**Background**

A car engine drives its alternator, pump and compressor with one ribbed belt. The belt stretches with age and heat, and the engine's firing pulses make it flutter. The engine builder needs an automatic belt tensioner: a smooth pulley, sprung against the belt's back, that takes up slack without adjustment. A worn unit is replaced whole.

We supply engine parts. We have foundry, moulding, pressing, forging, wire, machining, grinding, coating and assembly departments, and regular suppliers of bearings, fasteners, seals, hydraulics, sintered parts and electrical parts.

**Goals**

- Belt tension of 250 to 400 N at mid-travel with 90 degrees of wrap, both steady and while slack is taken up.
- Pulley travel of at least 35 mm.
- Damping of 20 to 45% of the spring's effort throughout the travel.
- Pulley tilt from play of 0.5 degrees at most.
- Full lift with a 400 mm long, 19 mm spanner and at most 160 N by hand. Both hands must then be free to route the belt.
- 3,000 running hours without service.

**Constraints**

- 200,000 units a year, at a factory cost of 11 euros or less.
- Mounting: two M8 cap screws (ISO 4762, 23 N m), 51.5 mm apart on one flat face and driven from the front. A peg 8 mm across and 4 mm high stands 26 mm to the side of the first screw, and 1 mm further from the second.
- Belt: six ribs, 21.4 mm wide, wandering 1 mm to each side. Its middle plane is 61.5 mm from the engine face. The smallest pulley allowed is 60 mm.
- Pulley centre 50 to 70 mm from the first screw.
- Swept room of 160 mm across the line of screws and 135 mm along it, reaching 90 mm from the engine.
- Mass of 1.0 kg or less.
- Belt peaks of 400 N. Pulses move the pulley 1 mm either way at 25 Hz, and it turns at 6,000 rpm on average.
- -40 to 120 °C, with road spray and dust.

**Design reasoning**

**What the belt asks of the spring**

With 90 degrees of wrap, the belt pushes on the pulley with 1.41 times its tension. A peak of 400 N therefore gives about 570 N. The steady tension should lie near the middle of its range, at about 320 N, which is 450 N on the pulley.

**A swinging arm on the first screw**

The pulley could ride on a slide or on an arm. A slide with 35 mm of stroke pushes 35 mm of guide out into the spray and draws it back in. An arm leaves only round gaps to seal, so I choose the arm.

Its pivot could stand beside the first screw, but then the base needs a second ear. I put the pivot on the screw itself and make the shaft hollow. The pulley centre then keeps its distance from that screw at every angle. I take 60 mm, the middle of the allowed range. A travel of 35 mm needs 34 degrees; I set the stops 42 degrees apart, which gives 2 x 60 x sin 21° = 43 mm.

The torque at mid-travel is 450 N x 0.06 m = 27 N m.

**Fitting the spring behind the belt**

The belt's rear edge is 61.5 - 10.7 = 50.8 mm from the engine. Housing, spring, the arm's cover and the shaft's head must all fit behind it. A torsion spring coiled round the pivot uses this room best.

I choose 6 mm square wire, four coils, 51 mm mean diameter. It gives 0.58 N m a degree. Wound 26 degrees at the free stop, it gives 15 N m there, 27 at mid-travel and 39.5 at full lift. With its corners rounded the wire's section modulus is about 34.6 mm³, so full lift means 39,500 / 34.6 = 1,140 MPa. Curvature brings that to an estimated 1,240, against a limit of about 1,250.

Round wire of equal strength would be 7.1 mm thick and need 4.7 coils for the same rate. That spring is about 11 mm taller. The shaft's head ends only 2.8 mm behind the belt, so there is no room for it.

**Damping that grows with the spring**

A hydraulic damper needs oil, seals and a piston, which the 11 euro aim doesn't allow. Friction from a constant axial squeeze is cheap but doesn't follow the spring. If it gives 20% at full lift (7.9 N m), it gives over 50% at the free stop.

I use the spring's own side force instead. The spring is loaded so that its coils open. A quarter turn behind its end, the last coil is thrown outward with torque over radius: 27 / 0.0255 = about 1,060 N. There it presses a shoe with a friction pad against a 67 mm drum inside the base. Two lugs on the arm take the shoe along. The pad's share is the friction coefficient times 33.5 / 25.5, or 20 to 26% for coefficients of 0.15 to 0.2. Ring and bushes add the rest.

The pad is 42 mm wide and 9.2 high, so it carries 2.7 MPa at mid-travel and 4.0 at full lift. It is centred on the end coil, so the drum runs 5 mm down into the arm. The same skirt forms a labyrinth behind the seal ring. At the spring's other end a moulded support takes the equal side force into the cup.

**A pivot that keeps the belt in plane**

Two flanged, PTFE-lined bushes, 25 x 28 x 11.5, sit at the ends of the arm's tube, 29.5 mm apart over their flanges. The spring's push on the arm (1,060 N) and the belt's (450 N) leave about 610 N on the pivot, on a line through the rear bush: 610 / (25 x 10) = 2.4 MPa.

The shaft's journal is ground and hard chromed to 24.97 mm. Three nested wave washers press the arm onto the seal ring with 180 N, so the arm has no end float. A rubber cap closes the gap round the shaft's head.

**Pulley and bearing**

A 70 mm pulley clears the belt's 60 mm limit. It is 25 mm wide, and 23.8 mm remain between the rounded edges, enough for 21.4 mm of belt with 1.2 to each side. The bearing is a sealed 6203. With a rating of about 9.5 kN it lasts (9,500 / 570)³ million turns, over 12,000 h at 6,000 rpm, even at constant peak load. That is fatigue only; its grease life at 120 °C has to come from the supplier.

**Lifting and holding**

A 19 mm hexagon stands on the arm's front, 32 mm from the pivot, because the shaft's head fills the centre. To free both hands, a 5 mm pin goes through a lug on the arm into a column on the base. It carries 38.3 N m / 0.042 m = 910 N and goes 37 mm deep, so I pack a hardened one, ISO 8734, 5 x 50 mm, with each unit.

**Making 200,000 a year**

- Base and arm are pressure die cast in A380 aluminium: one shot forms cup, ear, ribs and stops, and the low density helps the mass. All main features draw along the pivot axis. In the base, drum and shaft seat are machined in one holding; in the arm, pivot bore and pulley spigot are cut in one, which keeps the axes parallel.
- The shaft is cold formed from C10C steel, soft enough to flare, then ground, chromed on the journal and zinc plated elsewhere.
- The spring is coiled by CNC, stress relieved, peened, preset and phosphated.
- The pulley is moulded in PA6-GF30 round the whole bearing. A turned steel pulley would need a machined seat and a press fit, which costs more.
- Shoe and support are PA6-GF30, the seal ring PA6 and the pad PA6 with 20% PTFE, all injection moulded. The FKM cap is compression moulded, and the dust shield is stamped from DC01 steel.
- Bearing, bushes, shim, wave washers, the M10 flange bolt and the fitter's pin are bought in standard sizes.

**Winding the spring during assembly**

1. Put support, spring, seal ring and then shoe with pad into the base.
2. Press the bushes into the arm; add shim, wave washers and shaft.
3. Press the shaft in to 3 mm short of home. The arm's free stop now passes under the base's lug, so wind the arm just over 26 degrees, past that lug.
4. Press home, so that the stops overlap. Flare the shaft's end and let the arm back under control.
5. Stretch the cap into its groove. Fit pulley, shield and bolt (45 N m).

**Check against the brief**

The model that follows doesn't yet have a free stop proven against a let-go, so that need is missed. It holds up the release, as do the pad's exact grade, the costing and the buyer's answer on slack tension.

- Steady tension: met, 320 N.
- Tension while taking up slack: missed. Friction leaves about 230 N at a coefficient of 0.15 and 205 N at 0.2. This is the price of the damping: 250 N would allow at most 1 - 250 / 320 = 22% of it, too close to the 20% minimum for friction to hold. Scaling the spring up to reach 250 N would take 150 x 250 / 205 = 183 N by hand, over the 160 allowed. Question to the buyer: will 205 N do?
- Travel: met, 43 mm.
- Damping: calculated at 27 to 41% over the travel for coefficients of 0.15 to 0.2; to be tested. Plain PA6 may exceed 0.25 and miss the target, so the pad has 20% PTFE in it. A grade that keeps to 0.15 to 0.2 on the drum is still to be sourced.
- Tilt: 0.1 to 0.3 degrees estimated; to be tested.
- Hand force: calculated at 55 N m / 0.4 m = 138 N, or 150 N with the spanner pointing across the pivot. That is 6% under the limit on estimated friction, so the torque has to be measured; above 59 N m the lift stop must come earlier.
- Hands free: met, with the hardened pin. One is packed with each unit, at some cost, because a soft substitute could give way and throw the arm at the fitter's hands. It is packed loose, so the model and its parts list leave it out.
- 3,000 hours: bushes estimated at 7,000; to be tested. The pad isn't covered: pulses rub its 2 mm over some 600 km in that time, so its life has to be worked out from the grade's wear rate.
- Mounting and belt plane: met. The peg's hole is left as cast, 9.2 mm at its mouth, so it locates only roughly.
- Pulley diameter: met, 69.6 mm at the smaller edge. The face keeps 0.5 degrees of mould draft.
- Belt wander: 1.2 mm against 1 as drawn. Tolerances from engine face to pulley have to be summed; past 0.2 mm the rim must widen.
- Pulley centre: met, 60 mm.
- Swept room: met, 140 x 120 mm, reaching 77.5 mm.
- Mass: met, 850 g.
- Temperature, spray and dust: to be tested. Common FKM stiffens well above -40 °C, so the cap needs a low-temperature grade.
- Cost: not costed; to be done before release. Casting to shape, the overmoulded bearing, the friction damper and standard bought parts serve it.

Other trade-offs: the lifted arm covers the second screw, so the unit is fitted and removed unpinned. The free stop has no buffer, so the arm must not be let fly. A slipped spanner or a broken belt will do it all the same, so the arm's post and the base's lug must be sized and tested for a let-go from full lift, (15 + 39.5) / 2 x 0.733 rad = 20 J before friction; this may add mass. At full lift the spring has almost no stress in reserve: this has to be worked out with the wire's tolerances, and if it fails, the travel must shrink toward the 34 degrees that 35 mm needs. The hexagon reaches into the belt's plane and needs a wrap over about 40 degrees. The ear's root stays a thick place in the casting, 9.7 mm.

design.py (build123d, millimetres) builds the pieces and their assembly, and ends with product, the parts list, where each made piece names the folder of its shop programs. Its other words: bodies: what moves as one, the first standing still; joins: how the copies of a body hold; joints: a tree, each at 0 in the pose drawn; flexible: thin and springy; stops: copies that meet at the end of a range; springs: their two ends; order: each copy with the way it comes from, and how far; show: about six seconds of the product at work; stands: false if it is held, hung or bolted down; mounted: what a wall, door or bench holds; set: formed after fitting; part_of: the larger machine; yearly: how many are made in a year; spec: the ratings, loads, sizes and flows of such a product.

FILE: design.py
from math import asin, atan2, cos, degrees, hypot, radians, sin, tan

from build123d import *

# The pieces on the pivot share one frame: the pivot is the z axis, z = 0 is the arm's face under the seal ring, angles run from +x.

# Layout
REACH = 60  # pivot to pulley centre
TRAVEL = 42  # from the free stop to the lift stop, clockwise from the engine side
DRAFT, PLASTIC_DRAFT = 1.5, 0.5
MOUNT_Z = 36  # the face that lies on the engine

# Base
RIM_Z, RIM_R = 5, 38.4
SKIRT_Z, SKIRT_R, SKIRT_DRAFT = -5, 36.4, 6  # carries the seal ring, and runs on into the arm's recess
SKIRT_GAP = (66, 87)  # lets the spring support's tab pass
WAIST_Z, WALL_DRAFT, SEAM = 8, 1, 0.4  # parting line round the cup, and the step at it
SHOULDER_Z, SHOULDER_R, DOME_Z = 28, 35, 33.5
PAD_R, LEDGE_R, LEDGE_Z = 16, 18, 33  # centre pad, and the ledge at its foot
DRUM_R, DRUM_Z, DRUM_LEAD = 33.5, 5.6, 0.6  # bore on which the friction pad rubs
ROOM_R, ROOM_DRAFT, CEILING_Z = 32.8, 2, 28  # spring room
POST_R, POST_Z, VAULT_Z = 13.5, 24, 31  # boss that holds the shaft
RELIEF_ANGLES = (-54, -127)  # the wall is relieved inside where the ear's flanks join it
EAR_Y, EAR_R = -51.5, 12.3
EAR_BOTTOM, EAR_PARTING, EAR_TOP, EAR_DRAFT = 20.5, 26.5, 31.5, 3
EAR_HOLE = 8.8  # at its waist; for a cap screw ISO 4762 M8 on a 16 mm washer, fitted and removed with the arm unpinned
RAMPS = (-25, -137)  # where the ear's two flanks start to fall at 45 degrees
SEAM_ANGLE, SEAM_FALL = -24, 1.1  # start and slope of the parting line under the near ramp
SEAM_SHIFT = 3  # offset of the drafted band above that line
EAR_POCKET, EAR_FLOOR = [(4.3, -39.3), (10.5, -53), (21.5, -35.3)], 27.5  # the ear is cored from below
EAR_CORES = [((-18.3, -41.5), 2.5), ((-11.3, -50.1), 1.6), ((1.8, -41), 1.7)]  # centre and radius
LOBE_AT, LOBE_R = (-15.5, -42.5), 7  # swelling on the ear's far flank
SOCKET_AT, SOCKET_R, SOCKET_HOLE, SOCKET_DEPTH = (26, 1), 8.5, 9.2, 5  # blind locating boss
SOCKET_FOOT, SOCKET_DRAFT = 12, 6  # its flank runs out down the cup's wall
PLATEAU, PLATEAU_Z = [(2, 12), (-3, 27), (11, 32), (25, 23), (32, 9), (20, 2)], 32.5  # flat for the part number
DENT, DENT_DEPTH = [(-6, -25), (1, -37), (15, -37), (25, -29), (14, -18)], 1.4  # shallow hollow at the ear's root
RIB_ANGLE, WEB_ANGLE, GUSSET_ANGLE, GUSSET_SLOPE = -105, 8, -46, 25
MARK_ANGLE, MARK_AT, MARK_SLOPE = -147, (22, 0, 31.2), 13.5  # round mark of the die's insert on the dome
WINDOW_AT, WINDOW_SIZE, WINDOW_FLOOR = (32.3, -114), (9.5, 8), 23  # drain; (radius, angle)
DIMPLE_AT, DIMPLE_R, DIMPLE_DEPTH = (-16.5, -21.5), 3, 1.4  # beside the drain
LOCK_R, LOCK_ANGLE, LOCK_HOLE = 42, -60, 6.5  # the fitter's hardened 5 mm pin through arm and base holds the arm lifted
COLUMN_R, COLUMN_SHIFT, COLUMN_BLEND = 7, 1, 2.5
LOCK_SEAT, LOCK_LEAD = 6.1, 1  # the column's hole narrows behind a lead-in, so that the pin doesn't bear on its edge
WASHER_ROOM = 8.6  # radius to which the column's foot is hollowed round the ear's screw
STOP_ANGLES, STOP_INNER, STOP_OUTER, STOP_Z, STOP_ROOT = (114, 138), 39.2, 44.5, 0.5, 20  # the base's stop lug, for 100 N m on the spanner

# Arm
ARM_R, TIP_R, FLANK_ANGLE, ARM_DRAFT = 38.8, 26.7, 10, 4
ARM_EDGE, ARM_PARTING = 2, 1.7  # the parting line follows the back, so far under it
FRONT_Z = -10
SLOPE_X, SLOPE = 33, 10  # the back falls toward the tip from here
BACK_REACH = (REACH - SLOPE_X) / cos(radians(SLOPE))  # the pulley's axis, measured along that slope
LUG_R = 7.2
POCKET_RIM, POCKET_DEPTH = 7.5, 2.8
EJECTOR_PADS = [(45, 11.5, 1.3), (73.5, 10.5, -4.5)]  # x, y to each side, top
EJECTOR_R = 4.7
BOSS_Z, BOSS_R = -2.5, 8
FLOOR_Z, RECESS_R = -6, 36.3  # spring recess, 0.4 clear of the base's skirt
TUBE_R, TUBE_TOP, BOSS_STEP_R = 18.2, 21.5, 21.3  # pivot tube, and the step at its foot
THRUST_R, THRUST_Z = 18, -5  # well in the front that takes the shaft's head out of the belt's plane
FREE_SPAN, FREE_TOP = 28, 3.2  # free stop: low, so that it passes under the base's lug while the spring is wound
LIFT_SPAN, LIFT_TOP = 20, 4.8  # lift stop
DRIVE_R, DRIVE_SPAN, DRIVE_TOP = 29.8, 134, 2.5  # two lugs with parallel faces drive the shoe
DRIVE_PLAY, DRIVE_LEAD = 0.15, 2.5
NECK_CORES = [(40, 7, 1.8), (40.6, 29, 2.4), (41.3, 42, 3)]  # radius, angle, size
HEX_AT, HEX_AF, HEX_HEIGHT, HEX_CORE = (32, STOP_ANGLES[0] - FREE_SPAN / 2), 19, 11, 9  # for a 19 mm socket or spanner

# Pivot: a standard flanged composite bush 25 x 28 x 11.5 in each end of the arm's tube (housing H7, shaft f7)
BUSH_BORE, BUSH_OD, BUSH_L, BUSH_FLANGE, BUSH_T, BUSH_CH = 25, 28, 11.5, 35, 1.5, 0.6
# Three nested stainless wave washers (60 N each, 2.1 high when free) on a stainless DIN 988 shim press the arm onto the seal ring
WAVES, WAVE_BORE, WAVE_D, WAVE_T, WAVE_HEIGHT, SHIM_T = 3, 25.3, 35, 0.4, 1.2, 0.5
SHIM_Z = THRUST_Z - BUSH_T - SHIM_T
HEAD_Z = SHIM_Z - WAVE_HEIGHT - (WAVES - 1) * WAVE_T
JOURNAL_D, SEAT_D, SEAT_GRIP, SEAT_LEAD, HEAD_D, HEAD_HEIGHT = 24.93, 14, 0.02, 1.2, 35, 3
CHROME = 0.02  # hard chrome on the journal, which brings it to 24.97
SHAFT_BORE = 8.6
SINK_D, SINK_DEPTH = 14.5, 9  # hides that screw's head, ISO 4762, from the belt
FLARE_D, FLARE_Z, SHAFT_TOP, MOUTH = 15.8, 34.8, 35.8, 1.2
# A rubber cap shuts the well: its bead is stretched into a groove round the shaft's head, and its lip presses on the arm's front
GROOVE_D, GROOVE_WIDTH, GROOVE_Z = 34, 1, FRONT_Z - 0.2
CAP_GRIP, CAP_WALL, LIP_R, LIP_PRESS = 0.4, 1, 19.8, 0.4  # drawn as moulded

# Spring, left-handed, loaded so that its coils open; square wire, which stores more than round in this room
WIRE, WIRE_CORNER, COIL_R, COILS, PITCH, LEG = 6, 0.8, 25.5, 4, 6.5, 5
PRELOAD = 26  # degrees at the free stop: 0.58 N m a degree gives 15 N m there, 27 at mid-travel and 39.5 (1145 MPa) at full lift
BASE_SEATS, ARM_SEATS = (100, 200), (10, 190)  # ribs that carry the end coils, in degrees from each end
COIL_Z = CEILING_Z - 0.4 - WIRE / 2 - COILS * PITCH  # centre of the wire at the arm's end, at angle 0
COIL_END = -360 * COILS % 360  # angle of the base's end
COIL_OUTER = COIL_R + WIRE / 2

# Damper, a quarter turn behind the spring's end, with its pad centred on the end coil
SHOE_ANGLE, SHOE_WIDTH, SHOE_R, SHOE_RELIEF = -90, 42, 31.5, 0.8
LINING_HEIGHT, KEY_ANGLES, KEY_WIDTH, KEY_DEPTH = 9.2, (-20, 20), 5, 1.1
PRESS_Z = COIL_Z - PITCH * SHOE_ANGLE / 360
SHOE_TOP = PRESS_Z + LINING_HEIGHT / 2

# Spring support: the last coil leans on it a quarter turn from its end, and its tab keys it in a slot of the cup
SUPPORT_ANGLES, SUPPORT_Z, SUPPORT_RELIEF = (50, 135), 21, 1.8  # below that height it stands clear of the opening coils
TAB_ANGLE, TAB_OFFSET, TAB_END, TAB_THICK, TAB_BOTTOM, TAB_TOP = 22, 28, 29.5, 2.5, 11.2, 25

# Seal ring: clamped between the cup's rim and the arm, which slides on it; the cup drains by its window
RING_R, RING_BORE_R = 38.4, SKIRT_R + 0.25

# Pulley, for a six-rib belt's back, moulded round a sealed 6203 bearing
PULLEY_R, PULLEY_WIDTH, PULLEY_Z, PULLEY_WALL = 35, 25, -25.5, 2.4
RIBS, RIB_THICK, HUB_R, HUB_LIP = 44, 1.2, 23, 1.5
GATES, GATE_R, GATE_POST = 4, 26.5, 3  # posts on the front ribs, through which the web is filled evenly
BEARING_BORE, BEARING_D, BEARING_WIDTH, INNER_RING_D, OUTER_RING_BORE = 17, 40, 12, 24.4, 24.8
BEARING_Z = PULLEY_Z - BEARING_WIDTH / 2
COLLAR_D, COLLAR_Z = 23.4, BEARING_Z + BEARING_WIDTH  # the arm bears on the inner ring only
SPIGOT_D, SPIGOT_END = 16.98, BEARING_Z + 0.5  # ends inside the ring, so that the bolt clamps it
SPIGOT_BORE, THREAD_Z = 10.5, COLLAR_Z + 1  # the thread starts behind the collar: the bolt stretches, not the spigot
SHIELD_R, SHIELD_THICK, SHIELD_DISH, SHIELD_HOLE = 22.5, 0.8, 2.3, 10.5

# Flange bolt DIN 6921 M10 x 30
BOLT_D, BOLT_LENGTH, BOLT_PITCH, BOLT_AF, BOLT_HEAD, BOLT_FLANGE_D, BOLT_FLANGE = 10, 30, 1.5, 15, 9.2, 22.3, 1.5
BOLT_Z = BEARING_Z - SHIELD_THICK
LIFT = BOLT_HEAD - BOLT_Z  # from the floor to z = 0

UP = (Align.CENTER, Align.CENTER, Align.MIN)
BACK = Plane((SLOPE_X, 0, 0), x_dir=(cos(radians(SLOPE)), 0, -sin(radians(SLOPE))), z_dir=(sin(radians(SLOPE)), 0, cos(radians(SLOPE))))


def polar(r, angle):
    return r * cos(radians(angle)), r * sin(radians(angle))


def lean(height, angle=DRAFT):
    return height * tan(radians(angle))


def level(z, angle=0):
    return Plane.XY.offset(z).rotated((0, 0, angle))


def sector(inner, outer, start, end):
    with BuildSketch() as sketch:
        with BuildLine():
            arcs = [CenterArc((0, 0), r, start, end - start) for r in (inner, outer)]
            for t in (0, 1):
                Line(arcs[0] @ t, arcs[1] @ t)
        make_face()
    return sketch.sketch


def turned(points, at=(0, 0)):
    """Solid of revolution about an upright axis, from (radius, height) or (radius, height, corner radius)."""
    with BuildPart() as part:
        with BuildSketch(Plane.YZ) as section:
            Polygon(*[p[:2] for p in points], align=None)
            for r, z, corner in (p for p in points if len(p) == 3):
                fillet(section.vertices().sort_by_distance((r, z))[0], corner)
        revolve(axis=Axis.Z)
    return part.part.moved(Pos(*at))


def pin(at, radius, mouth, floor, draft=3.5):
    """A blind cored hole."""
    return turned([(0, mouth), (radius, mouth), (radius - lean(abs(floor - mouth), draft), floor, 0.8), (0, floor)], at)


def cored_hole(radius, bottom, waist, top, at=(0, 0)):
    """A through hole left by two tapered pins that meet at its waist."""
    return turned([(0, bottom), (radius + lean(waist - bottom, 2), bottom), (radius, waist), (radius + lean(top - waist, 2), top), (0, top)], at)


def drafted(sketch, z, height, draft=DRAFT, angle=0, edge=0):
    """The sketch at level z, drawn up or down with draft, its far edge rounded."""
    with BuildPart() as part:
        with BuildSketch(level(z, angle)):
            add(sketch)
        extrude(amount=abs(height), dir=(0, 0, height))
        if draft:
            sides = [f for f in part.faces() if abs(f.normal_at().Z) < 0.5]
            add(part.part.solid().draft(sides, Plane((0, 0, z), z_dir=(0, 0, height)), draft), mode=Mode.REPLACE)
        if edge:
            fillet(part.faces().sort_by(Axis.Z)[-1 if height > 0 else 0].outer_wire().edges(), edge)
    return part.part


def rounded(points, radius):
    with BuildSketch() as sketch:
        Polygon(*points, align=None)
        fillet(sketch.vertices(), radius)
    return sketch.sketch


def oblong(x0, x1, y0, y1, radius=0.8):
    return rounded([(x0, y0), (x1, y0), (x1, y1), (x0, y1)], radius)


def blended(body, feature, radius):
    """The two as one, with a fillet where they meet."""
    whole = body + feature
    return whole.solid().fillet(radius, new_edges(body, feature, combined=whole))


def wall_r(z):
    """Radius of the cup's outside below the parting line."""
    return RIM_R + lean(z - RIM_Z, WALL_DRAFT)


def wire_z(turn):
    """Height of the spring wire's centre, so many degrees from the arm's end."""
    return COIL_Z + PITCH * turn / 360


def ramp_plane(angle, z, fall):
    """Plane through the radius at that angle and height, falling to its left (to its right if negative)."""
    return Plane((0, 0, z), x_dir=(*polar(1, angle), 0), z_dir=(*polar(fall, angle + 90), 1))


def ear_outline(inset):
    cup_r = wall_r(EAR_PARTING)
    flank = degrees(asin((EAR_R - cup_r) / EAR_Y))
    with BuildSketch() as outline:
        with BuildLine():
            cup = CenterArc((0, 0), cup_r - inset, -flank, 180 + 2 * flank)
            end = CenterArc((0, EAR_Y), EAR_R - inset, 180 + flank, 180 - 2 * flank)
            Line(cup @ 1, end @ 0)
            Line(end @ 1, cup @ 0)
        make_face()
    return outline.sketch


def seam_band():
    """What the upper die takes off the wall between the near ramp and the parting line that falls with it."""
    band = hypot(wall_r(EAR_PARTING) - SEAM, SEAM_SHIFT)
    with BuildPart() as cut:
        add(turned([*[(band + lean(EAR_PARTING - z, EAR_DRAFT), z) for z in (MOUNT_Z, 0)], (45, 0), (45, MOUNT_Z)], polar(-SEAM_SHIFT, RAMPS[0] + 90)))
        add(drafted(sector(PAD_R, 42, RAMPS[0] - 4, RAMPS[0] + 45), 0, MOUNT_Z, 0), mode=Mode.INTERSECT)
        split(bisect_by=ramp_plane(SEAM_ANGLE, EAR_PARTING, SEAM_FALL), keep=Keep.TOP)
    return cut.part


def ramp(angle, side):
    """What lies over the ear where it falls away, to the left (1) or right (-1) of the radius at that angle."""
    with BuildPart() as cut:
        with BuildSketch(Plane((0, 0, EAR_TOP), x_dir=(*polar(1, angle + 90), 0), z_dir=(*polar(1, angle), 0))) as section:
            Polygon((0, 0), (60 * side, -60), (60 * side, 5), (-5 * side, 5), (-5 * side, 0), align=None)
            fillet(section.vertices().sort_by_distance((0, 0))[0], 6)
        extrude(amount=70, both=True)
    return cut.part


def make_ear():
    """The long ear with its bolt boss, and the skirt that ties it to the cup."""
    foot = EAR_R - SEAM + 0.12
    boss = turned([(0, EAR_PARTING), (foot, EAR_PARTING), (foot - lean(MOUNT_Z - EAR_PARTING, EAR_DRAFT), MOUNT_Z, 0.8), (0, MOUNT_Z)], (0, EAR_Y))
    with BuildPart() as ear:
        add(blended(drafted(ear_outline(SEAM), EAR_PARTING, EAR_TOP - EAR_PARTING, EAR_DRAFT, edge=1.2), boss, 2.5))
        add(drafted(ear_outline(0.08), EAR_PARTING, EAR_BOTTOM - EAR_PARTING))
        add(turned([(0, RIM_Z), (RIM_R, RIM_Z), (wall_r(EAR_PARTING), EAR_PARTING), (0, EAR_PARTING)]))
        add([ramp(RAMPS[0], 1), ramp(RAMPS[1], -1)], mode=Mode.SUBTRACT)
        add(seam_band(), mode=Mode.SUBTRACT)
        add(turned([(0, EAR_BOTTOM), (LOBE_R - 0.2, EAR_BOTTOM), (LOBE_R, EAR_PARTING), (LOBE_R - 0.3, EAR_TOP - 0.5, 1.2), (0, EAR_TOP - 0.5)], LOBE_AT))
        add(drafted(rounded(DENT, 5), EAR_TOP, -DENT_DEPTH, 64, edge=3), mode=Mode.SUBTRACT)
    return ear.part


def room_wall(inset=0):
    """The spring room's wall, from the drum's step up into the ceiling."""
    return [(ROOM_R - inset, DRUM_Z), (ROOM_R - inset - lean(CEILING_Z - DRUM_Z, ROOM_DRAFT), CEILING_Z, 4.5)]


def spring_room():
    """The inside of the cup, round the post, the spring's abutment and the ribs that seat its last coil."""
    with BuildPart() as room:
        add(turned([(0, SKIRT_Z), (DRUM_R + DRUM_LEAD, SKIRT_Z), (DRUM_R, SKIRT_Z + DRUM_LEAD), (DRUM_R, DRUM_Z), *room_wall(), (COIL_R - WIRE / 2, CEILING_Z, 5),
                    (POST_R + lean(VAULT_Z - POST_Z, 3), VAULT_Z, 2), (POST_R, POST_Z), (0, POST_Z)]))
        foot = CEILING_Z + 0.1 - WIRE
        abutment = oblong(BUSH_FLANGE / 2 + 1.5, DRUM_R + 2, -LEG - 5.5, -LEG + 0.12, 1)
        add(drafted(abutment, VAULT_Z, foot - VAULT_Z, DRAFT, COIL_END), mode=Mode.SUBTRACT)
        fillet(room.edges(Select.NEW), 0.6)
        for turn in BASE_SEATS:
            seat = wire_z(360 * COILS + 3 - turn) + WIRE / 2
            add(drafted(oblong(8, DRUM_R + 2, -1.8, 1.8), VAULT_Z, seat - VAULT_Z, 3, COIL_END + turn, edge=0.5), mode=Mode.SUBTRACT)
            fillet(room.edges(Select.NEW), 0.6)
        add([pin(polar(ROOM_R - 9.05, angle), 9, DRUM_Z, CEILING_Z - 0.3, 0.8) for angle in RELIEF_ANGLES])
    return room.part


def tab_slot():
    """The slot runs aslant through the wall, and squarely through the thin skirt."""
    half = TAB_THICK / 2 + 0.15 + lean(TAB_TOP, 1)
    with BuildPart() as slot:
        add(drafted(oblong(6, TAB_END + 3, TAB_OFFSET - half, TAB_OFFSET + half), 0, TAB_TOP + 0.1, 1, TAB_ANGLE))
        add(drafted(sector(DRUM_R - 2, SKIRT_R + 1, *SKIRT_GAP), SKIRT_Z, RIM_Z - SKIRT_Z))
    return slot.part


def window():
    (r, angle), (length, width) = WINDOW_AT, WINDOW_SIZE
    return drafted(oblong(r - length / 2, r + length / 2, -width / 2, width / 2, 1.5), MOUNT_Z, WINDOW_FLOOR - MOUNT_Z, 3, angle, edge=0.8)


def lock_column():
    """Blended into the cup on both sides, and hollowed for the ear's screw and washer."""
    angle = LOCK_ANGLE - TRAVEL + degrees(COLUMN_SHIFT / LOCK_R)
    with BuildSketch() as outline:
        add(sector(DRUM_R + 1, RIM_R - 0.2, angle - 18, angle + 18))
        with Locations(polar(LOCK_R, angle)):
            Circle(COLUMN_R)
        fillet(outline.vertices().sort_by_distance(polar(LOCK_R, angle))[:2], COLUMN_BLEND)
        with Locations((0, EAR_Y)):
            Circle(WASHER_ROOM, mode=Mode.SUBTRACT)
        fillet(outline.vertices().filter_by(lambda v: abs(hypot(v.X, v.Y - EAR_Y) - WASHER_ROOM) < 0.01), 0.8)
    return drafted(outline.sketch, RIM_Z, EAR_BOTTOM + 1 - RIM_Z, -DRAFT)

def make_base_body():
    """The base without the shaft seat, which is drilled and reamed."""
    lock, waist = polar(LOCK_R, LOCK_ANGLE - TRAVEL), wall_r(WAIST_Z)
    cup = turned([(0, SKIRT_Z), (SKIRT_R - lean(RIM_Z - SKIRT_Z, SKIRT_DRAFT), SKIRT_Z), (SKIRT_R, RIM_Z, 0.5), (RIM_R, RIM_Z), (waist, WAIST_Z), (waist - SEAM, WAIST_Z),
                  (SHOULDER_R, SHOULDER_Z, 4), (PAD_R - 2, DOME_Z), (0, DOME_Z)])
    socket = turned([(0, SOCKET_FOOT), (SOCKET_R + lean(MOUNT_Z - SOCKET_FOOT, SOCKET_DRAFT), SOCKET_FOOT), (SOCKET_R, MOUNT_Z, 0.8), (0, MOUNT_Z)], SOCKET_AT)
    with BuildPart() as base:
        add(make_ear())
        add(blended(cup, socket, 2))
        add(turned([(0, EAR_TOP - 1), (LEDGE_R + 2.5, EAR_TOP - 1), (LEDGE_R, LEDGE_Z, 1), (PAD_R + 0.3, LEDGE_Z, 0.8), (PAD_R, MOUNT_Z, 0.8), (0, MOUNT_Z)]))
        add(drafted(rounded(PLATEAU, 7), SHOULDER_Z - 1, PLATEAU_Z - SHOULDER_Z + 1, 18, edge=2))
        # ribs from the centre pad: a broad one toward the drain, a web to the locating boss, and a sloping gusset
        add(drafted(oblong(12, 28.5, -3.4, 3.4, 3.2), SHOULDER_Z + 1, 5.5, 8, RIB_ANGLE, edge=2))
        add(drafted(oblong(12, 20.5, -2, 2), SHOULDER_Z + 3, 4.2, 8, WEB_ANGLE, edge=0.6))
        add(Rot(0, 0, GUSSET_ANGLE) * Pos(PAD_R, 0, MOUNT_Z - 0.3) * Rot(0, GUSSET_SLOPE, 0) * drafted(oblong(-1.5, 13, -2.8, 2.8, 2), -4, 4, 10, edge=1.5))
        # lock column under the ear, and the cored stop lug
        add(lock_column())
        with BuildPart(mode=Mode.ADD):
            for z in (STOP_ROOT, STOP_Z):
                add(drafted(sector(DRUM_R - 1, STOP_OUTER, *STOP_ANGLES), WAIST_Z, z - WAIST_Z))
            add(turned([(STOP_INNER + lean(RIM_Z), 0), (STOP_INNER, RIM_Z), (0, RIM_Z), (0, STOP_ROOT + 1), (SHOULDER_R, STOP_ROOT + 1),
                        (STOP_OUTER + 1, WAIST_Z + 1), (STOP_OUTER + 1, 0)]), mode=Mode.INTERSECT)
        add(drafted(oblong(RIM_R - 1.4, STOP_OUTER - 2.2, -5.5, 5.5, 1.5), STOP_ROOT, WAIST_Z + 0.5 - STOP_ROOT, 3, sum(STOP_ANGLES) / 2, edge=0.6), mode=Mode.SUBTRACT)
        add([spring_room(), tab_slot(), window()], mode=Mode.SUBTRACT)
        add(turned([(0, RIM_Z), (LOCK_HOLE / 2, RIM_Z), (LOCK_SEAT / 2, RIM_Z + LOCK_LEAD),
                    (LOCK_SEAT / 2 - lean(EAR_FLOOR - RIM_Z - LOCK_LEAD), EAR_FLOOR, 0.8), (0, EAR_FLOOR)], lock), mode=Mode.SUBTRACT)
        add([pin(at, r, EAR_BOTTOM, EAR_FLOOR) for at, r in EAR_CORES], mode=Mode.SUBTRACT)
        add(drafted(rounded(EAR_POCKET, 1.6), EAR_BOTTOM, EAR_FLOOR - EAR_BOTTOM, 3.5, edge=0.8), mode=Mode.SUBTRACT)
        add(cored_hole(EAR_HOLE / 2, EAR_BOTTOM, EAR_PARTING, MOUNT_Z, (0, EAR_Y)), mode=Mode.SUBTRACT)
        add(pin(SOCKET_AT, SOCKET_HOLE / 2, MOUNT_Z, MOUNT_Z - SOCKET_DEPTH), mode=Mode.SUBTRACT)
        add(pin(DIMPLE_AT, DIMPLE_R + 0.5, EAR_TOP + 1, EAR_TOP - DIMPLE_DEPTH, 25), mode=Mode.SUBTRACT)
        with Locations(Rot(0, 0, MARK_ANGLE) * Pos(MARK_AT) * Rot(0, MARK_SLOPE, 0)):
            Cone(4, 4.8, 1.2, align=UP, mode=Mode.SUBTRACT)
    return base.part


def make_base():
    with BuildPart() as base:
        add(make_base_body())
        with Locations((0, 0, MOUNT_Z)):
            CounterSinkHole(SEAT_D / 2, SEAT_D / 2 + MOUNT_Z - FLARE_Z, counter_sink_angle=90)
    return base.part


def arm_outline(inset=0):
    """The plate: a round tip and two flanks that open toward the pivot."""
    with BuildSketch() as sketch:
        with BuildLine():
            tip = CenterArc((REACH, 0), TIP_R - inset, FLANK_ANGLE - 90, 180 - 2 * FLANK_ANGLE)
            x, y = polar(REACH, FLANK_ANGLE)
            Polyline(tip @ 1, tip @ 1 + (-x, y), tip @ 0 + (-x, -y), tip @ 0)
        make_face()
    return sketch.sketch


def arm_slab(inset, drop):
    """The arm's cover, plate and lug, from its front up to `drop` under its back."""
    with BuildSketch() as outline:
        Circle(ARM_R - inset)
        add(arm_outline(inset))
        with Locations(polar(LOCK_R, LOCK_ANGLE)):
            Circle(LUG_R - inset)
        fillet(outline.vertices().filter_by(lambda v: v.Y < 0 and v.X < REACH), 3 + inset)
        fillet(outline.vertices().filter_by(lambda v: v.Y > 0 and v.X < SLOPE_X), 15 + inset)
    with BuildPart() as slab:
        add(drafted(outline.sketch, 0, -14, ARM_DRAFT))
        with BuildSketch(Plane.XZ) as side:
            Polygon((-50, FRONT_Z), (40, FRONT_Z), (100, FRONT_Z - 3), (100, -12.9), *back_line(drop), align=None)
            fillet(side.vertices().sort_by_distance((SLOPE_X, 0))[0], 40)
        extrude(amount=60, both=True, mode=Mode.INTERSECT)
    return slab.part


def back_line(drop):
    """The arm's back from the side, from beyond its tip to beyond its cover."""
    end = REACH + TIP_R + 1
    return [(end, -lean(end - SLOPE_X, SLOPE) - drop), (SLOPE_X, -drop), (-50, -drop)]


def make_arm_plate():
    with BuildPart() as plate:
        add(arm_slab(SEAM, 0))
        back = [f for f in plate.faces() if f.normal_at().Z > 0.9]
        fillet(Shell(back).edges().filter_by(lambda e: sum(e in f.edges() for f in back) == 1), ARM_EDGE)
        add(arm_slab(0, ARM_PARTING))
    return plate.part


def arm_studs():
    """The bolt boss and the four ejector pads that stand in the pocket."""
    studs = [turned([(0, -11), (BOSS_R + 2, -11), (BOSS_R, BOSS_Z, 2.5), (0, BOSS_Z)], (REACH, 0))]
    for x, y, top in EJECTOR_PADS:
        foot = max(top - 9, -11)
        section = [(0, foot), (EJECTOR_R + lean(top - foot, 5), foot), (EJECTOR_R, top, 0.9), (2.9, top), (2.8, top - 0.25), (0, top - 0.25)]
        studs += [turned(section, (x, side * y)) for side in (-1, 1)]
    return studs


def arm_pocket():
    with BuildSketch() as outline:
        add(arm_outline(POCKET_RIM))
        Circle(ARM_R + 2.5, mode=Mode.SUBTRACT)
        fillet(outline.vertices().filter_by(lambda v: v.X < SLOPE_X + 10), 4)
    with BuildPart() as pocket:
        add(BACK.location * drafted(outline.sketch.moved(Pos(-SLOPE_X + 0.6, 0)), 0.3, -POCKET_DEPTH - 0.3, 25))
        add(arm_studs(), mode=Mode.SUBTRACT)
        fillet(pocket.faces().filter_by(BACK).sort_by(Axis(BACK.origin, BACK.z_dir))[0].edges(), 1.2)
    return pocket.part


def drive_lug():
    """One of the two lugs that take the shoe along."""
    face = SHOE_WIDTH / 2 + DRIVE_PLAY
    with BuildSketch() as outline:
        add(sector(DRIVE_R, DRUM_R - 0.6, SHOE_ANGLE, SHOE_ANGLE + DRIVE_SPAN / 2))
        Rectangle(2 * face, 4 * DRUM_R, mode=Mode.SUBTRACT)
        fillet(outline.vertices(), 0.6)
    with BuildPart() as lug:
        add(drafted(outline.sketch, FLOOR_Z, DRIVE_TOP - FLOOR_Z))
        split(bisect_by=Plane((face + 0.2, 0, DRIVE_TOP - DRIVE_LEAD), z_dir=(1, 0, -1)))
    return lug.part


def make_arm_body():
    """The arm without the holes that are bored and tapped."""
    with BuildPart() as arm:
        add(make_arm_plate())
        add(turned([(0, -3), (RING_R - 0.1, -3), (RING_R - 0.25, 0), (0, 0)]))
        # dish, collar and spigot for the 6203 bearing
        add(BACK.location * turned([(0, -2), (TIP_R - 3, -2), (TIP_R - 7, -POCKET_DEPTH - 3.2, 3), (0, -POCKET_DEPTH - 3.2)], (BACK_REACH, 0)))
        add(turned([(0, SPIGOT_END), (SPIGOT_D / 2, SPIGOT_END), (SPIGOT_D / 2, COLLAR_Z), (COLLAR_D / 2, COLLAR_Z),
                    (COLLAR_D / 2 + 0.2, FRONT_Z - 3.5, 2), (COLLAR_D / 2 + 3.5, FRONT_Z + 0.5), (0, FRONT_Z + 0.5)], (REACH, 0)))
        add(arm_studs())
        add(arm_pocket(), mode=Mode.SUBTRACT)
        # spring recess with the stepped pivot tube, the abutment, two seat ribs and the shoe's drive lugs
        add(turned([(0, FLOOR_Z), (RECESS_R - lean(-FLOOR_Z, SKIRT_DRAFT), FLOOR_Z, 0.8), (RECESS_R, 0), (0, 0)]), mode=Mode.SUBTRACT)
        step, lead = THRUST_Z + 3.5, BUSH_OD / 2 + BUSH_T
        add(turned([(0, FLOOR_Z - 1), (BOSS_STEP_R + 2, FLOOR_Z - 1), (BOSS_STEP_R + 2, FLOOR_Z), (BOSS_STEP_R + 0.2, FLOOR_Z, 0.8), (BOSS_STEP_R, step, 1.5), (TUBE_R, step, 1),
                    (TUBE_R - lean(TUBE_TOP - step), TUBE_TOP, 0.5), (lead, TUBE_TOP), (lead - 3, TUBE_TOP - 3), (0, TUBE_TOP - 3)]))
        add(drafted(oblong(BUSH_BORE / 2, SHOE_R - 1.5, LEG - 0.12, LEG + 6.5, 1.2), FLOOR_Z - 1, COIL_Z + WIRE / 2 + 0.7 - FLOOR_Z))
        fillet(arm.edges(Select.NEW), 0.6)
        for turn in ARM_SEATS:
            add(drafted(oblong(BOSS_STEP_R + 2.2, DRIVE_R - 1, -1.8, 1.8), FLOOR_Z - 1, wire_z(turn - 3) - WIRE / 2 - FLOOR_Z + 1, 3, -turn, edge=0.5))
            fillet(arm.edges(Select.NEW), 0.6)
        add([drive_lug(), drive_lug().mirror(Plane.YZ)])
        # well for the shaft's head
        add(turned([(0, FRONT_Z), (THRUST_R + lean(THRUST_Z - FRONT_Z, 3), FRONT_Z), (THRUST_R, THRUST_Z, 0.4), (0, THRUST_Z)]), mode=Mode.SUBTRACT)
        # a rib from the bolt boss to each pad
        for x, y, _ in EJECTOR_PADS:
            for side in (-1, 1):
                rib = drafted(oblong(3, hypot(x - REACH, y), -2, 2), -POCKET_DEPTH - 0.5, POCKET_DEPTH - 0.2, 15, degrees(atan2(side * y, x - REACH)), edge=1)
                add(BACK.location * Pos(BACK_REACH + 0.4, 0) * rib)
                fillet(arm.edges(Select.NEW), 0.6)
        # stop posts and the spanner hexagon
        gap = degrees(lean(WAIST_Z + ARM_PARTING) / STOP_OUTER)
        for start, span, top in ((STOP_ANGLES[0] - FREE_SPAN + gap, FREE_SPAN, FREE_TOP), (STOP_ANGLES[1] + TRAVEL - gap, LIFT_SPAN, LIFT_TOP)):
            with BuildPart(mode=Mode.ADD):
                for z in (top, FRONT_Z):
                    add(drafted(sector(ARM_R - 1.8, STOP_OUTER, start, start + span), -ARM_PARTING, z + ARM_PARTING))
                add(turned([(0, 0), (STOP_INNER, 0), (STOP_INNER + lean(5), 5), (0, 5)]), mode=Mode.SUBTRACT)
        corners = [Vector(HEX_AT[0], 0) + polar(HEX_AF / 2 / cos(radians(30)), a) for a in range(30, 360, 60)]
        add(drafted(rounded(corners, 1), FRONT_Z + 1, -HEX_HEIGHT - 1, 0.7, HEX_AT[1], edge=0.8))
        fillet(arm.edges(Select.NEW), 0.8)
        add(pin(polar(*HEX_AT), HEX_CORE / 2, FRONT_Z - HEX_HEIGHT, FRONT_Z + 1), mode=Mode.SUBTRACT)
        # the neck and the tall pads are cored from the front
        for side in (-1, 1):
            add(pin((EJECTOR_PADS[0][0], side * EJECTOR_PADS[0][1]), 2.5, FRONT_Z - 0.5, FRONT_Z + 7), mode=Mode.SUBTRACT)
            add([pin(polar(r, side * angle), size, FRONT_Z - 0.5, FRONT_Z + 6) for r, angle, size in NECK_CORES], mode=Mode.SUBTRACT)
        add(cored_hole(LOCK_HOLE / 2, FRONT_Z, -ARM_PARTING, 0, polar(LOCK_R, LOCK_ANGLE)), mode=Mode.SUBTRACT)
    return arm.part


def make_arm():
    with BuildPart() as arm:
        add(make_arm_body())
        with Locations(Plane((0, 0, THRUST_Z), z_dir=(0, 0, -1))):
            CounterSinkHole(BUSH_OD / 2, BUSH_OD / 2 + BUSH_T, counter_sink_angle=90)
        with Locations((REACH, 0)):
            Hole(BOLT_D / 2)
        add(turned([(0, SPIGOT_END), (SPIGOT_BORE / 2, SPIGOT_END), (SPIGOT_BORE / 2, THREAD_Z), (0, THREAD_Z + lean(SPIGOT_BORE / 2, 31))], (REACH, 0)), mode=Mode.SUBTRACT)
    return arm.part


def pulley_section():
    """Rim, middle web and hub, about the pulley's own centre."""
    # the belt face has the mould's draft
    half, lip = PULLEY_WIDTH / 2, BEARING_WIDTH / 2 + HUB_LIP
    inside, seat, web = PULLEY_R - PULLEY_WALL, BEARING_D / 2, PULLEY_WALL / 2
    side = [(inside, half, 0.4), (inside - lean(half, 1), web, 0.8), (HUB_R + lean(lip, 1), web, 0.8), (HUB_R, lip, 0.6),
            (seat - HUB_LIP + 0.1, lip), (seat - HUB_LIP, BEARING_WIDTH / 2), (seat, BEARING_WIDTH / 2)]
    return [(PULLEY_R - lean(PULLEY_WIDTH, PLASTIC_DRAFT), half, 0.6), *side, *[(r, -z, *c) for r, z, *c in reversed(side)], (PULLEY_R, -half, 0.6)]


def make_pulley():
    half, lip = PULLEY_WIDTH / 2, BEARING_WIDTH / 2 + HUB_LIP
    inner, outer = HUB_R - 1, PULLEY_R - PULLEY_WALL + 0.5
    with BuildPart() as rib:
        for way in (1, -1):
            add(drafted(oblong(inner - 1, outer + 1, -RIB_THICK / 2, RIB_THICK / 2, 0.3), 0, way * half, PLASTIC_DRAFT))
        edge = [(inner, lip - 0.3), (HUB_R + 2, lip - 3), (outer, half - 0.6)]  # falls from the rim, and rises again to the hub
        with BuildSketch(Plane.XZ):
            Polygon(*edge, *[(r, -z) for r, z in reversed(edge)], align=None)
        extrude(amount=RIB_THICK, both=True, mode=Mode.INTERSECT)
    with BuildPart() as pulley:
        add(turned(pulley_section()))
        with PolarLocations(0, RIBS):
            add(rib.part)
        with PolarLocations(GATE_R, GATES):
            add(turned([(0, -half), (GATE_POST / 2, -half), (GATE_POST / 2 + lean(half, PLASTIC_DRAFT), 0), (0, 0)]))
    return pulley.part


def make_seal_ring():
    with BuildPart() as ring:
        add(turned([(RING_BORE_R - lean(RIM_Z, SKIRT_DRAFT), 0), (RING_R, 0), (RING_R - lean(RIM_Z, PLASTIC_DRAFT), RIM_Z), (RING_BORE_R, RIM_Z, 0.5)]))
        # a tongue shuts the slot, holds the support's tab up and keeps the ring from turning
        with BuildPart(mode=Mode.ADD):
            add(drafted(oblong(10, TAB_END, TAB_OFFSET - TAB_THICK / 2, TAB_OFFSET + TAB_THICK / 2), 0, TAB_BOTTOM - 0.1, PLASTIC_DRAFT, TAB_ANGLE))
            add(turned([(DRUM_R + 0.8, 0), (RING_R - 0.5, 0), (RING_R - 0.7, TAB_BOTTOM), (DRUM_R + 1, TAB_BOTTOM)]), mode=Mode.INTERSECT)
    return ring.part


def support_bore():
    clear = COIL_OUTER + SUPPORT_RELIEF
    return turned([(0, TAB_BOTTOM), (clear, TAB_BOTTOM), (clear - 0.2, SUPPORT_Z - 1.5), (COIL_OUTER + 0.05, SUPPORT_Z), (COIL_OUTER, TAB_TOP), (0, TAB_TOP)])


def make_spring_support():
    height = TAB_TOP - TAB_BOTTOM
    with BuildPart() as support:
        add(drafted(sector(COIL_OUTER - 1, ROOM_R + 1, *SUPPORT_ANGLES), TAB_BOTTOM, height, 1))
        add(turned([(0, DRUM_Z), *room_wall(0.1), (0, CEILING_Z)]), mode=Mode.INTERSECT)
        add(drafted(oblong(8, TAB_END, TAB_OFFSET - TAB_THICK / 2, TAB_OFFSET + TAB_THICK / 2, 0.3), TAB_BOTTOM, height, PLASTIC_DRAFT, TAB_ANGLE))
        add(support_bore(), mode=Mode.SUBTRACT)
    return support.part


def shoe_outline(inner, outer, width):
    """An arc with parallel ends, so that the drive lugs don't wedge it into the drum."""
    with BuildSketch() as outline:
        add(sector(inner, outer, SHOE_ANGLE - 80, SHOE_ANGLE + 80))
        Rectangle(width, 4 * DRUM_R, mode=Mode.INTERSECT)
    return outline.sketch


def make_friction_pad(width=SHOE_WIDTH):
    """It tapers downward, and wedges into the shoe with its dovetail keys."""
    with BuildSketch() as outline:
        add(shoe_outline(SHOE_R, DRUM_R, width))
        root, neck, tip = SHOE_R - KEY_DEPTH, KEY_WIDTH / 2 - 1, KEY_WIDTH / 2
        for angle in KEY_ANGLES:
            Polygon((root, -tip), (SHOE_R + 0.5, -neck), (SHOE_R + 0.5, neck), (root, tip), align=None, rotation=SHOE_ANGLE + angle)
        fillet(outline.vertices(), 0.3)
    return drafted(outline.sketch, SHOE_TOP, -LINING_HEIGHT, PLASTIC_DRAFT)


def make_shoe():
    inside, relief_z = COIL_OUTER - lean(PRESS_Z - FLOOR_Z, PLASTIC_DRAFT), PRESS_Z + WIRE / 2 - WIRE_CORNER
    with BuildSketch() as outline:
        add(shoe_outline(inside, SHOE_R + 0.3, SHOE_WIDTH))
        fillet(outline.vertices(), 0.6)
    with BuildPart() as shoe:
        add(drafted(outline.sketch, FLOOR_Z, SHOE_TOP - FLOOR_Z, PLASTIC_DRAFT))
        # it stands clear of the second coil
        add(turned([(0, relief_z), (COIL_OUTER - 0.1, relief_z), (COIL_OUTER + SHOE_RELIEF - 0.05, relief_z + 1), (COIL_OUTER + SHOE_RELIEF, SHOE_TOP), (0, SHOE_TOP)]), mode=Mode.SUBTRACT)
        # this foot lies under the coil and keeps the shoe on the arm's floor
        add(drafted(sector(COIL_R - WIRE / 2, SHOE_R - 1, SHOE_ANGLE - 10, SHOE_ANGLE + 10), FLOOR_Z, wire_z(-SHOE_ANGLE - 10) - WIRE / 2 - FLOOR_Z, PLASTIC_DRAFT))
        add(make_friction_pad(SHOE_WIDTH + 4), mode=Mode.SUBTRACT)
    return shoe.part


def make_spring():
    with BuildPart() as spring:
        with BuildLine() as path:
            coils = Helix(PITCH, COILS * PITCH, COIL_R, center=(0, 0, COIL_Z), lefthand=True)
        with BuildSketch(Plane(coils @ 0, x_dir=(1, 0, 0), z_dir=coils % 0)):
            RectangleRounded(WIRE, WIRE, WIRE_CORNER)
        sweep(path=path.wire(), is_frenet=True)
        for end in spring.faces().filter_by(GeomType.PLANE):
            extrude(end, LEG)
    return spring.part

def shaft_section(flared=True, stock=0):
    """Head, journal and seat, from bore to bore; the blank's end has a lead-in, and with grinding stock the head has no groove yet."""
    journal, seat, bore, foot = JOURNAL_D / 2 + stock, (SEAT_D + SEAT_GRIP) / 2 + stock, SHAFT_BORE / 2, HEAD_Z - HEAD_HEIGHT
    sink = [(bore, foot + SINK_DEPTH), (SINK_D / 2, foot + SINK_DEPTH, 0.4), (SINK_D / 2, foot)]
    flare = [(seat, FLARE_Z), (FLARE_D / 2, FLARE_Z + FLARE_D / 2 - seat), (FLARE_D / 2, SHAFT_TOP), (bore + MOUTH, SHAFT_TOP), (bore, SHAFT_TOP - MOUTH)]
    lead = [(seat, SHAFT_TOP - SEAT_LEAD), (seat - lean(SEAT_LEAD, 15), SHAFT_TOP), (bore, SHAFT_TOP)]
    groove = [] if stock else [(HEAD_D / 2, GROOVE_Z - GROOVE_WIDTH), (GROOVE_D / 2, GROOVE_Z - GROOVE_WIDTH), (GROOVE_D / 2, GROOVE_Z), (HEAD_D / 2, GROOVE_Z)]
    return [*sink, (HEAD_D / 2, foot, 0.5), *groove, (HEAD_D / 2, HEAD_Z, 0.3), (journal, HEAD_Z, 0.3), (journal, POST_Z, 0.4), (seat, POST_Z), *(flare if flared else lead)]


def make_pivot_shaft():
    return turned(shaft_section())


def make_pivot_cap():
    """A bead in the head's groove, a band on its rim, and a lip that leans back onto the arm."""
    bead, rim, foot, step = GROOVE_D / 2 - CAP_GRIP, HEAD_D / 2 - CAP_GRIP, HEAD_Z - HEAD_HEIGHT, GROOVE_Z - GROOVE_WIDTH
    return turned([(bead, GROOVE_Z), (bead, step), (rim, step), (rim, foot), (rim + CAP_WALL, foot, 0.5), (LIP_R + 0.5, GROOVE_Z),
                   (LIP_R, FRONT_Z + LIP_PRESS), (rim + CAP_WALL, foot + CAP_WALL, 0.3), (rim + 0.3, GROOVE_Z)])


def shield_faces(start, end):
    """The shield's two faces from radius to radius: toward the bearing, and toward the bolt."""
    flat, ramp, bend = INNER_RING_D / 2 + 0.6, 4.5, 2.5
    slide, back = lean(SHIELD_THICK, degrees(atan2(SHIELD_DISH, ramp)) / 2), -SHIELD_DISH - SHIELD_THICK
    return ([(start, 0), (flat, 0, bend + SHIELD_THICK), (flat + ramp, -SHIELD_DISH, bend), (end, -SHIELD_DISH)],
            [(start, -SHIELD_THICK), (flat - slide, -SHIELD_THICK, bend), (flat + ramp - slide, back, bend + SHIELD_THICK), (end, back)])


def make_dust_shield():
    inner, outer = shield_faces(SHIELD_HOLE / 2, SHIELD_R)
    return turned(inner + outer[::-1])


def make_pivot_bush():
    with BuildPart() as bush:
        add(turned([(BUSH_BORE / 2, BUSH_T - BUSH_L), (BUSH_OD / 2 - lean(BUSH_CH, 20), BUSH_T - BUSH_L), (BUSH_OD / 2, BUSH_T - BUSH_L + BUSH_CH), (BUSH_OD / 2, 0),
                    (BUSH_FLANGE / 2, 0), (BUSH_FLANGE / 2, BUSH_T), (BUSH_BORE / 2, BUSH_T, 0.9 * BUSH_T)]))
        with Locations((-BUSH_FLANGE / 2, 0)):
            Box(BUSH_FLANGE, 0.3, 3 * BUSH_L, mode=Mode.SUBTRACT)  # its joint, out of the loaded side
    return bush.part


def make_shim():
    with BuildPart() as shim:
        Cylinder(WAVE_D / 2, SHIM_T, align=UP)
        Hole(BUSH_BORE / 2 + 0.03)
    return shim.part


def make_wave_washer():
    wave = (WAVE_HEIGHT - WAVE_T) / 2
    rims = [Edge.make_spline([(*polar(d / 2, a), wave + wave * cos(radians(3 * a))) for a in range(0, 360, 10)], periodic=True) for d in (WAVE_BORE, WAVE_D)]
    with BuildPart() as washer:
        extrude(Face.make_surface_from_curves(*rims), amount=WAVE_T, dir=(0, 0, 1))
    return washer.part


def make_bearing_ring(bore, outside):
    with BuildPart() as ring:
        Cylinder(outside / 2, BEARING_WIDTH, align=UP)
        Hole(bore / 2)
    return ring.part


def make_bolt():
    with BuildPart() as bolt:
        with BuildSketch():
            RegularPolygon(BOLT_AF / 2, 6, major_radius=False)
        extrude(amount=BOLT_HEAD)
        Cone(0.475 * BOLT_AF + 1.732 * BOLT_HEAD, 0.475 * BOLT_AF, BOLT_HEAD, align=UP, mode=Mode.INTERSECT)
        add(turned([(0, -BOLT_LENGTH), (BOLT_D / 2 - 0.7 * BOLT_PITCH, -BOLT_LENGTH), (BOLT_D / 2, BOLT_PITCH - BOLT_LENGTH), (BOLT_D / 2, 0),
                    (BOLT_FLANGE_D / 2, 0), (BOLT_FLANGE_D / 2, BOLT_FLANGE), (BOLT_AF / 2 - 0.1, BOLT_FLANGE + 1.6), (0, BOLT_FLANGE + 1.6)]))
    return bolt.part


if __name__ == "__main__":
    pivot, axle = Pos(0, 0, LIFT), Pos(REACH, 0, LIFT)
    assembly = Compound(children=[
        pivot * make_base(),  # Base-1
        pivot * make_spring_support(),  # Spring support-1
        pivot * make_spring(),  # Spring-1
        pivot * make_seal_ring(),  # Seal ring-1
        pivot * make_shoe(),  # Damping shoe-1
        pivot * make_friction_pad(),  # Friction pad-1
        pivot * make_arm(),  # Arm-1
        pivot * Pos(0, 0, THRUST_Z) * Rot(180, 0, 0) * make_pivot_bush(),  # Pivot bush-1
        pivot * Pos(0, 0, TUBE_TOP) * make_pivot_bush(),  # Pivot bush-2
        pivot * Pos(0, 0, SHIM_Z) * make_shim(),  # Shim-1
        *[pivot * Pos(0, 0, HEAD_Z + i * WAVE_T) * make_wave_washer() for i in range(WAVES)],  # Wave washer
        pivot * make_pivot_shaft(),  # Pivot shaft-1
        pivot * make_pivot_cap(),  # Pivot cap-1
        axle * Pos(0, 0, PULLEY_Z) * make_pulley(),  # Pulley-1
        axle * Pos(0, 0, BEARING_Z) * make_bearing_ring(BEARING_BORE, INNER_RING_D),  # Bearing inner ring-1
        axle * Pos(0, 0, BEARING_Z) * make_bearing_ring(OUTER_RING_BORE, BEARING_D),  # Bearing outer ring-1
        axle * Pos(0, 0, BEARING_Z) * make_dust_shield(),  # Dust shield-1
        axle * Pos(0, 0, BOLT_Z) * Rot(180, 0, 0) * make_bolt(),  # Pulley bolt-1
    ])

FRONT, BEHIND = [0, 0, -1], [0, 0, 1]
WASHERS = [f"Wave washer-{i + 1}" for i in range(WAVES)]
product = {
    "name": "Automatic belt tensioner",
    "yearly": 200000,
    "part_of": "car engine",
    "stands": False,
    "mounted": ["Base-1"],
    "pieces": {
        "Base": {"folder": "base", "material": "aluminium A380", "finish": "cast aluminium"},
        "Arm": {"folder": "arm", "material": "aluminium A380", "finish": "cast aluminium",
                "threads": [{"male": False, "d": BOLT_D, "pitch": BOLT_PITCH, "from": [REACH, 0, THREAD_Z], "to": [REACH, 0, BOSS_Z]}]},
        "Pivot shaft": {"folder": "pivot_shaft", "material": "cold-heading steel C10C", "finish": "zinc steel", "set": True},  # the journal is hard chromed
        "Pivot cap": {"folder": "pivot_cap", "material": "rubber FKM", "finish": "black rubber"},
        "Spring": {"folder": "spring", "material": "spring steel", "finish": "blackened steel"},  # oil-tempered silicon-chromium wire
        "Spring support": {"folder": "spring_support", "material": "PA6-GF30", "finish": "black plastic"},
        "Seal ring": {"folder": "seal_ring", "material": "PA6", "finish": "#e3d9ac plastic"},
        "Damping shoe": {"folder": "damping_shoe", "material": "PA6-GF30", "finish": "black plastic"},
        "Friction pad": {"folder": "friction_pad", "material": "PA6 with 20% PTFE", "finish": "#e3d9ac plastic"},
        "Pulley": {"folder": "pulley", "material": "PA6-GF30", "finish": "#2b2d2f plastic"},
        "Dust shield": {"folder": "dust_shield", "material": "steel DC01", "finish": "zinc steel"},
        "Pivot bush": {"bought": "flanged composite bush 25 x 28 x 11.5, flange 35", "material": "mild steel strip with sintered bronze and PTFE lining", "finish": "tin-plated steel", "grams": 14.67},
        "Shim": {"bought": "shim ring 25 x 35 x 0.5, stainless steel 1.4310, DIN 988", "material": "stainless spring steel 301", "finish": "stainless steel", "grams": 1.85},
        "Wave washer": {"bought": "wave spring washer 25 x 35 x 0.4, stainless steel 1.4310, for 25 mm shaft, 60 N", "material": "stainless spring steel 301", "finish": "stainless steel", "grams": 1.44, "flexible": True},
        "Bearing inner ring": {"bought": "BEARING 6203"},
        "Bearing outer ring": {"bought": "BEARING 6203"},
        "Pulley bolt": {"bought": "hex flange bolt M10 x 30, class 8.8, zinc plated, with locking patch, DIN 6921", "material": "steel, class 8.8", "finish": "zinc steel", "grams": 32.6,
                        "threads": [{"male": True, "d": BOLT_D, "pitch": BOLT_PITCH, "from": [0, 0, -3], "to": [0, 0, -BOLT_LENGTH]}]},
    },
    "bodies": {
        "base": ["Base-1", "Pivot shaft-1", "Pivot cap-1", "Shim-1", *WASHERS, "Spring support-1", "Seal ring-1", "Spring-1"],  # the spring's lower end turns with the arm
        "arm": ["Arm-1", "Pivot bush-1", "Pivot bush-2", "Damping shoe-1", "Friction pad-1", "Bearing inner ring-1", "Dust shield-1", "Pulley bolt-1"],  # the shoe is free to move outward
        "pulley": ["Pulley-1", "Bearing outer ring-1"],
    },
    "joins": [
        ["Pivot shaft-1", "Base-1", "press"],
        ["Pivot shaft-1", "Base-1", "stake"],  # its end is flared into the countersink
        *[[f"Pivot bush-{i}", "Arm-1", "press"] for i in (1, 2)],  # sold oversize for an H7 bore, drawn as fitted
        ["Pulley-1", "Bearing outer ring-1", "overmould"],
    ],
    "joints": [
        {"name": "lift", "type": "hinge", "on": "base", "moves": "arm", "at": [0, 0, LIFT], "axis": FRONT, "range": [0, TRAVEL]},
        {"name": "spin", "type": "hinge", "on": "arm", "moves": "pulley", "at": [REACH, 0, LIFT + PULLEY_Z], "axis": FRONT},
    ],
    "stops": [{"joint": "lift", "at": at, "between": ["Arm-1", "Base-1"]} for at in (0, TRAVEL)],
    "springs": [{"copy": "Spring-1", "from": ["base", [COIL_R, -LEG, LIFT + wire_z(360 * COILS)]], "to": ["arm", [COIL_R, LEG, LIFT + COIL_Z]]}],
    "order": [
        {"put": ["Base-1"]},
        {"put": ["Spring support-1"], "from": FRONT, "travel": 40},
        {"put": ["Spring-1"], "from": FRONT, "travel": 40},
        {"put": ["Seal ring-1"], "from": FRONT, "travel": 25},
        {"group": "damper", "steps": [{"put": ["Damping shoe-1"]}, {"put": ["Friction pad-1"], "from": BEHIND, "travel": 15}]},
        {"put": ["@damper"], "from": FRONT, "travel": 25},
        {"group": "arm on shaft", "steps": [
            {"put": ["Arm-1"]},
            {"put": ["Pivot bush-1"], "from": FRONT, "travel": 30},
            {"put": ["Pivot bush-2"], "from": BEHIND, "travel": 15},
            *[{"put": [ring], "from": FRONT, "travel": 20} for ring in ("Shim-1", *reversed(WASHERS))],
            {"put": ["Pivot shaft-1"], "from": FRONT, "travel": 65}]},
        {"put": ["@arm on shaft"], "from": FRONT, "travel": 45},  # 3 mm short of home the shaft is in its seat, and the arm is turned on it by PRELOAD, past the free stop
        {"put": ["Pivot cap-1"], "from": FRONT, "travel": 15},
        {"group": "wheel", "steps": [{"put": ["Bearing inner ring-1", "Bearing outer ring-1"]}, {"put": ["Pulley-1"], "from": FRONT, "travel": 25}]},  # moulded round it
        {"put": ["@wheel"], "from": FRONT, "travel": 25},
        {"put": ["Dust shield-1"], "from": FRONT, "travel": 15},
        {"put": ["Pulley bolt-1"], "from": FRONT, "travel": 40},
    ],
    "show": [
        {"move": {"lift": TRAVEL}, "seconds": 1.5},
        {"move": {"lift": TRAVEL / 2}, "seconds": 0.8},
        {"move": {"spin": 720, "lift": TRAVEL / 2 + 4}, "seconds": 1.4, "steady": True},
        {"move": {"spin": 1440, "lift": TRAVEL / 2 - 4}, "seconds": 1.4, "steady": True},
        {"move": {"lift": 0}, "seconds": 1},
    ],
    "spec": {
        "size": [140, 108, 77.5],
        "grams": 850,
        "loads": [{"on": "Pulley-1", "newtons": 570, "way": [0, -1, 0], "at": [REACH, PULLEY_R, LIFT + PULLEY_Z]},  # a belt wrapped 90 degrees, at its peak of 400 N; it runs at 320
                  {"joint": "lift", "newton_metres": 55}],  # the fitter's spanner, against spring and damper
    },
}
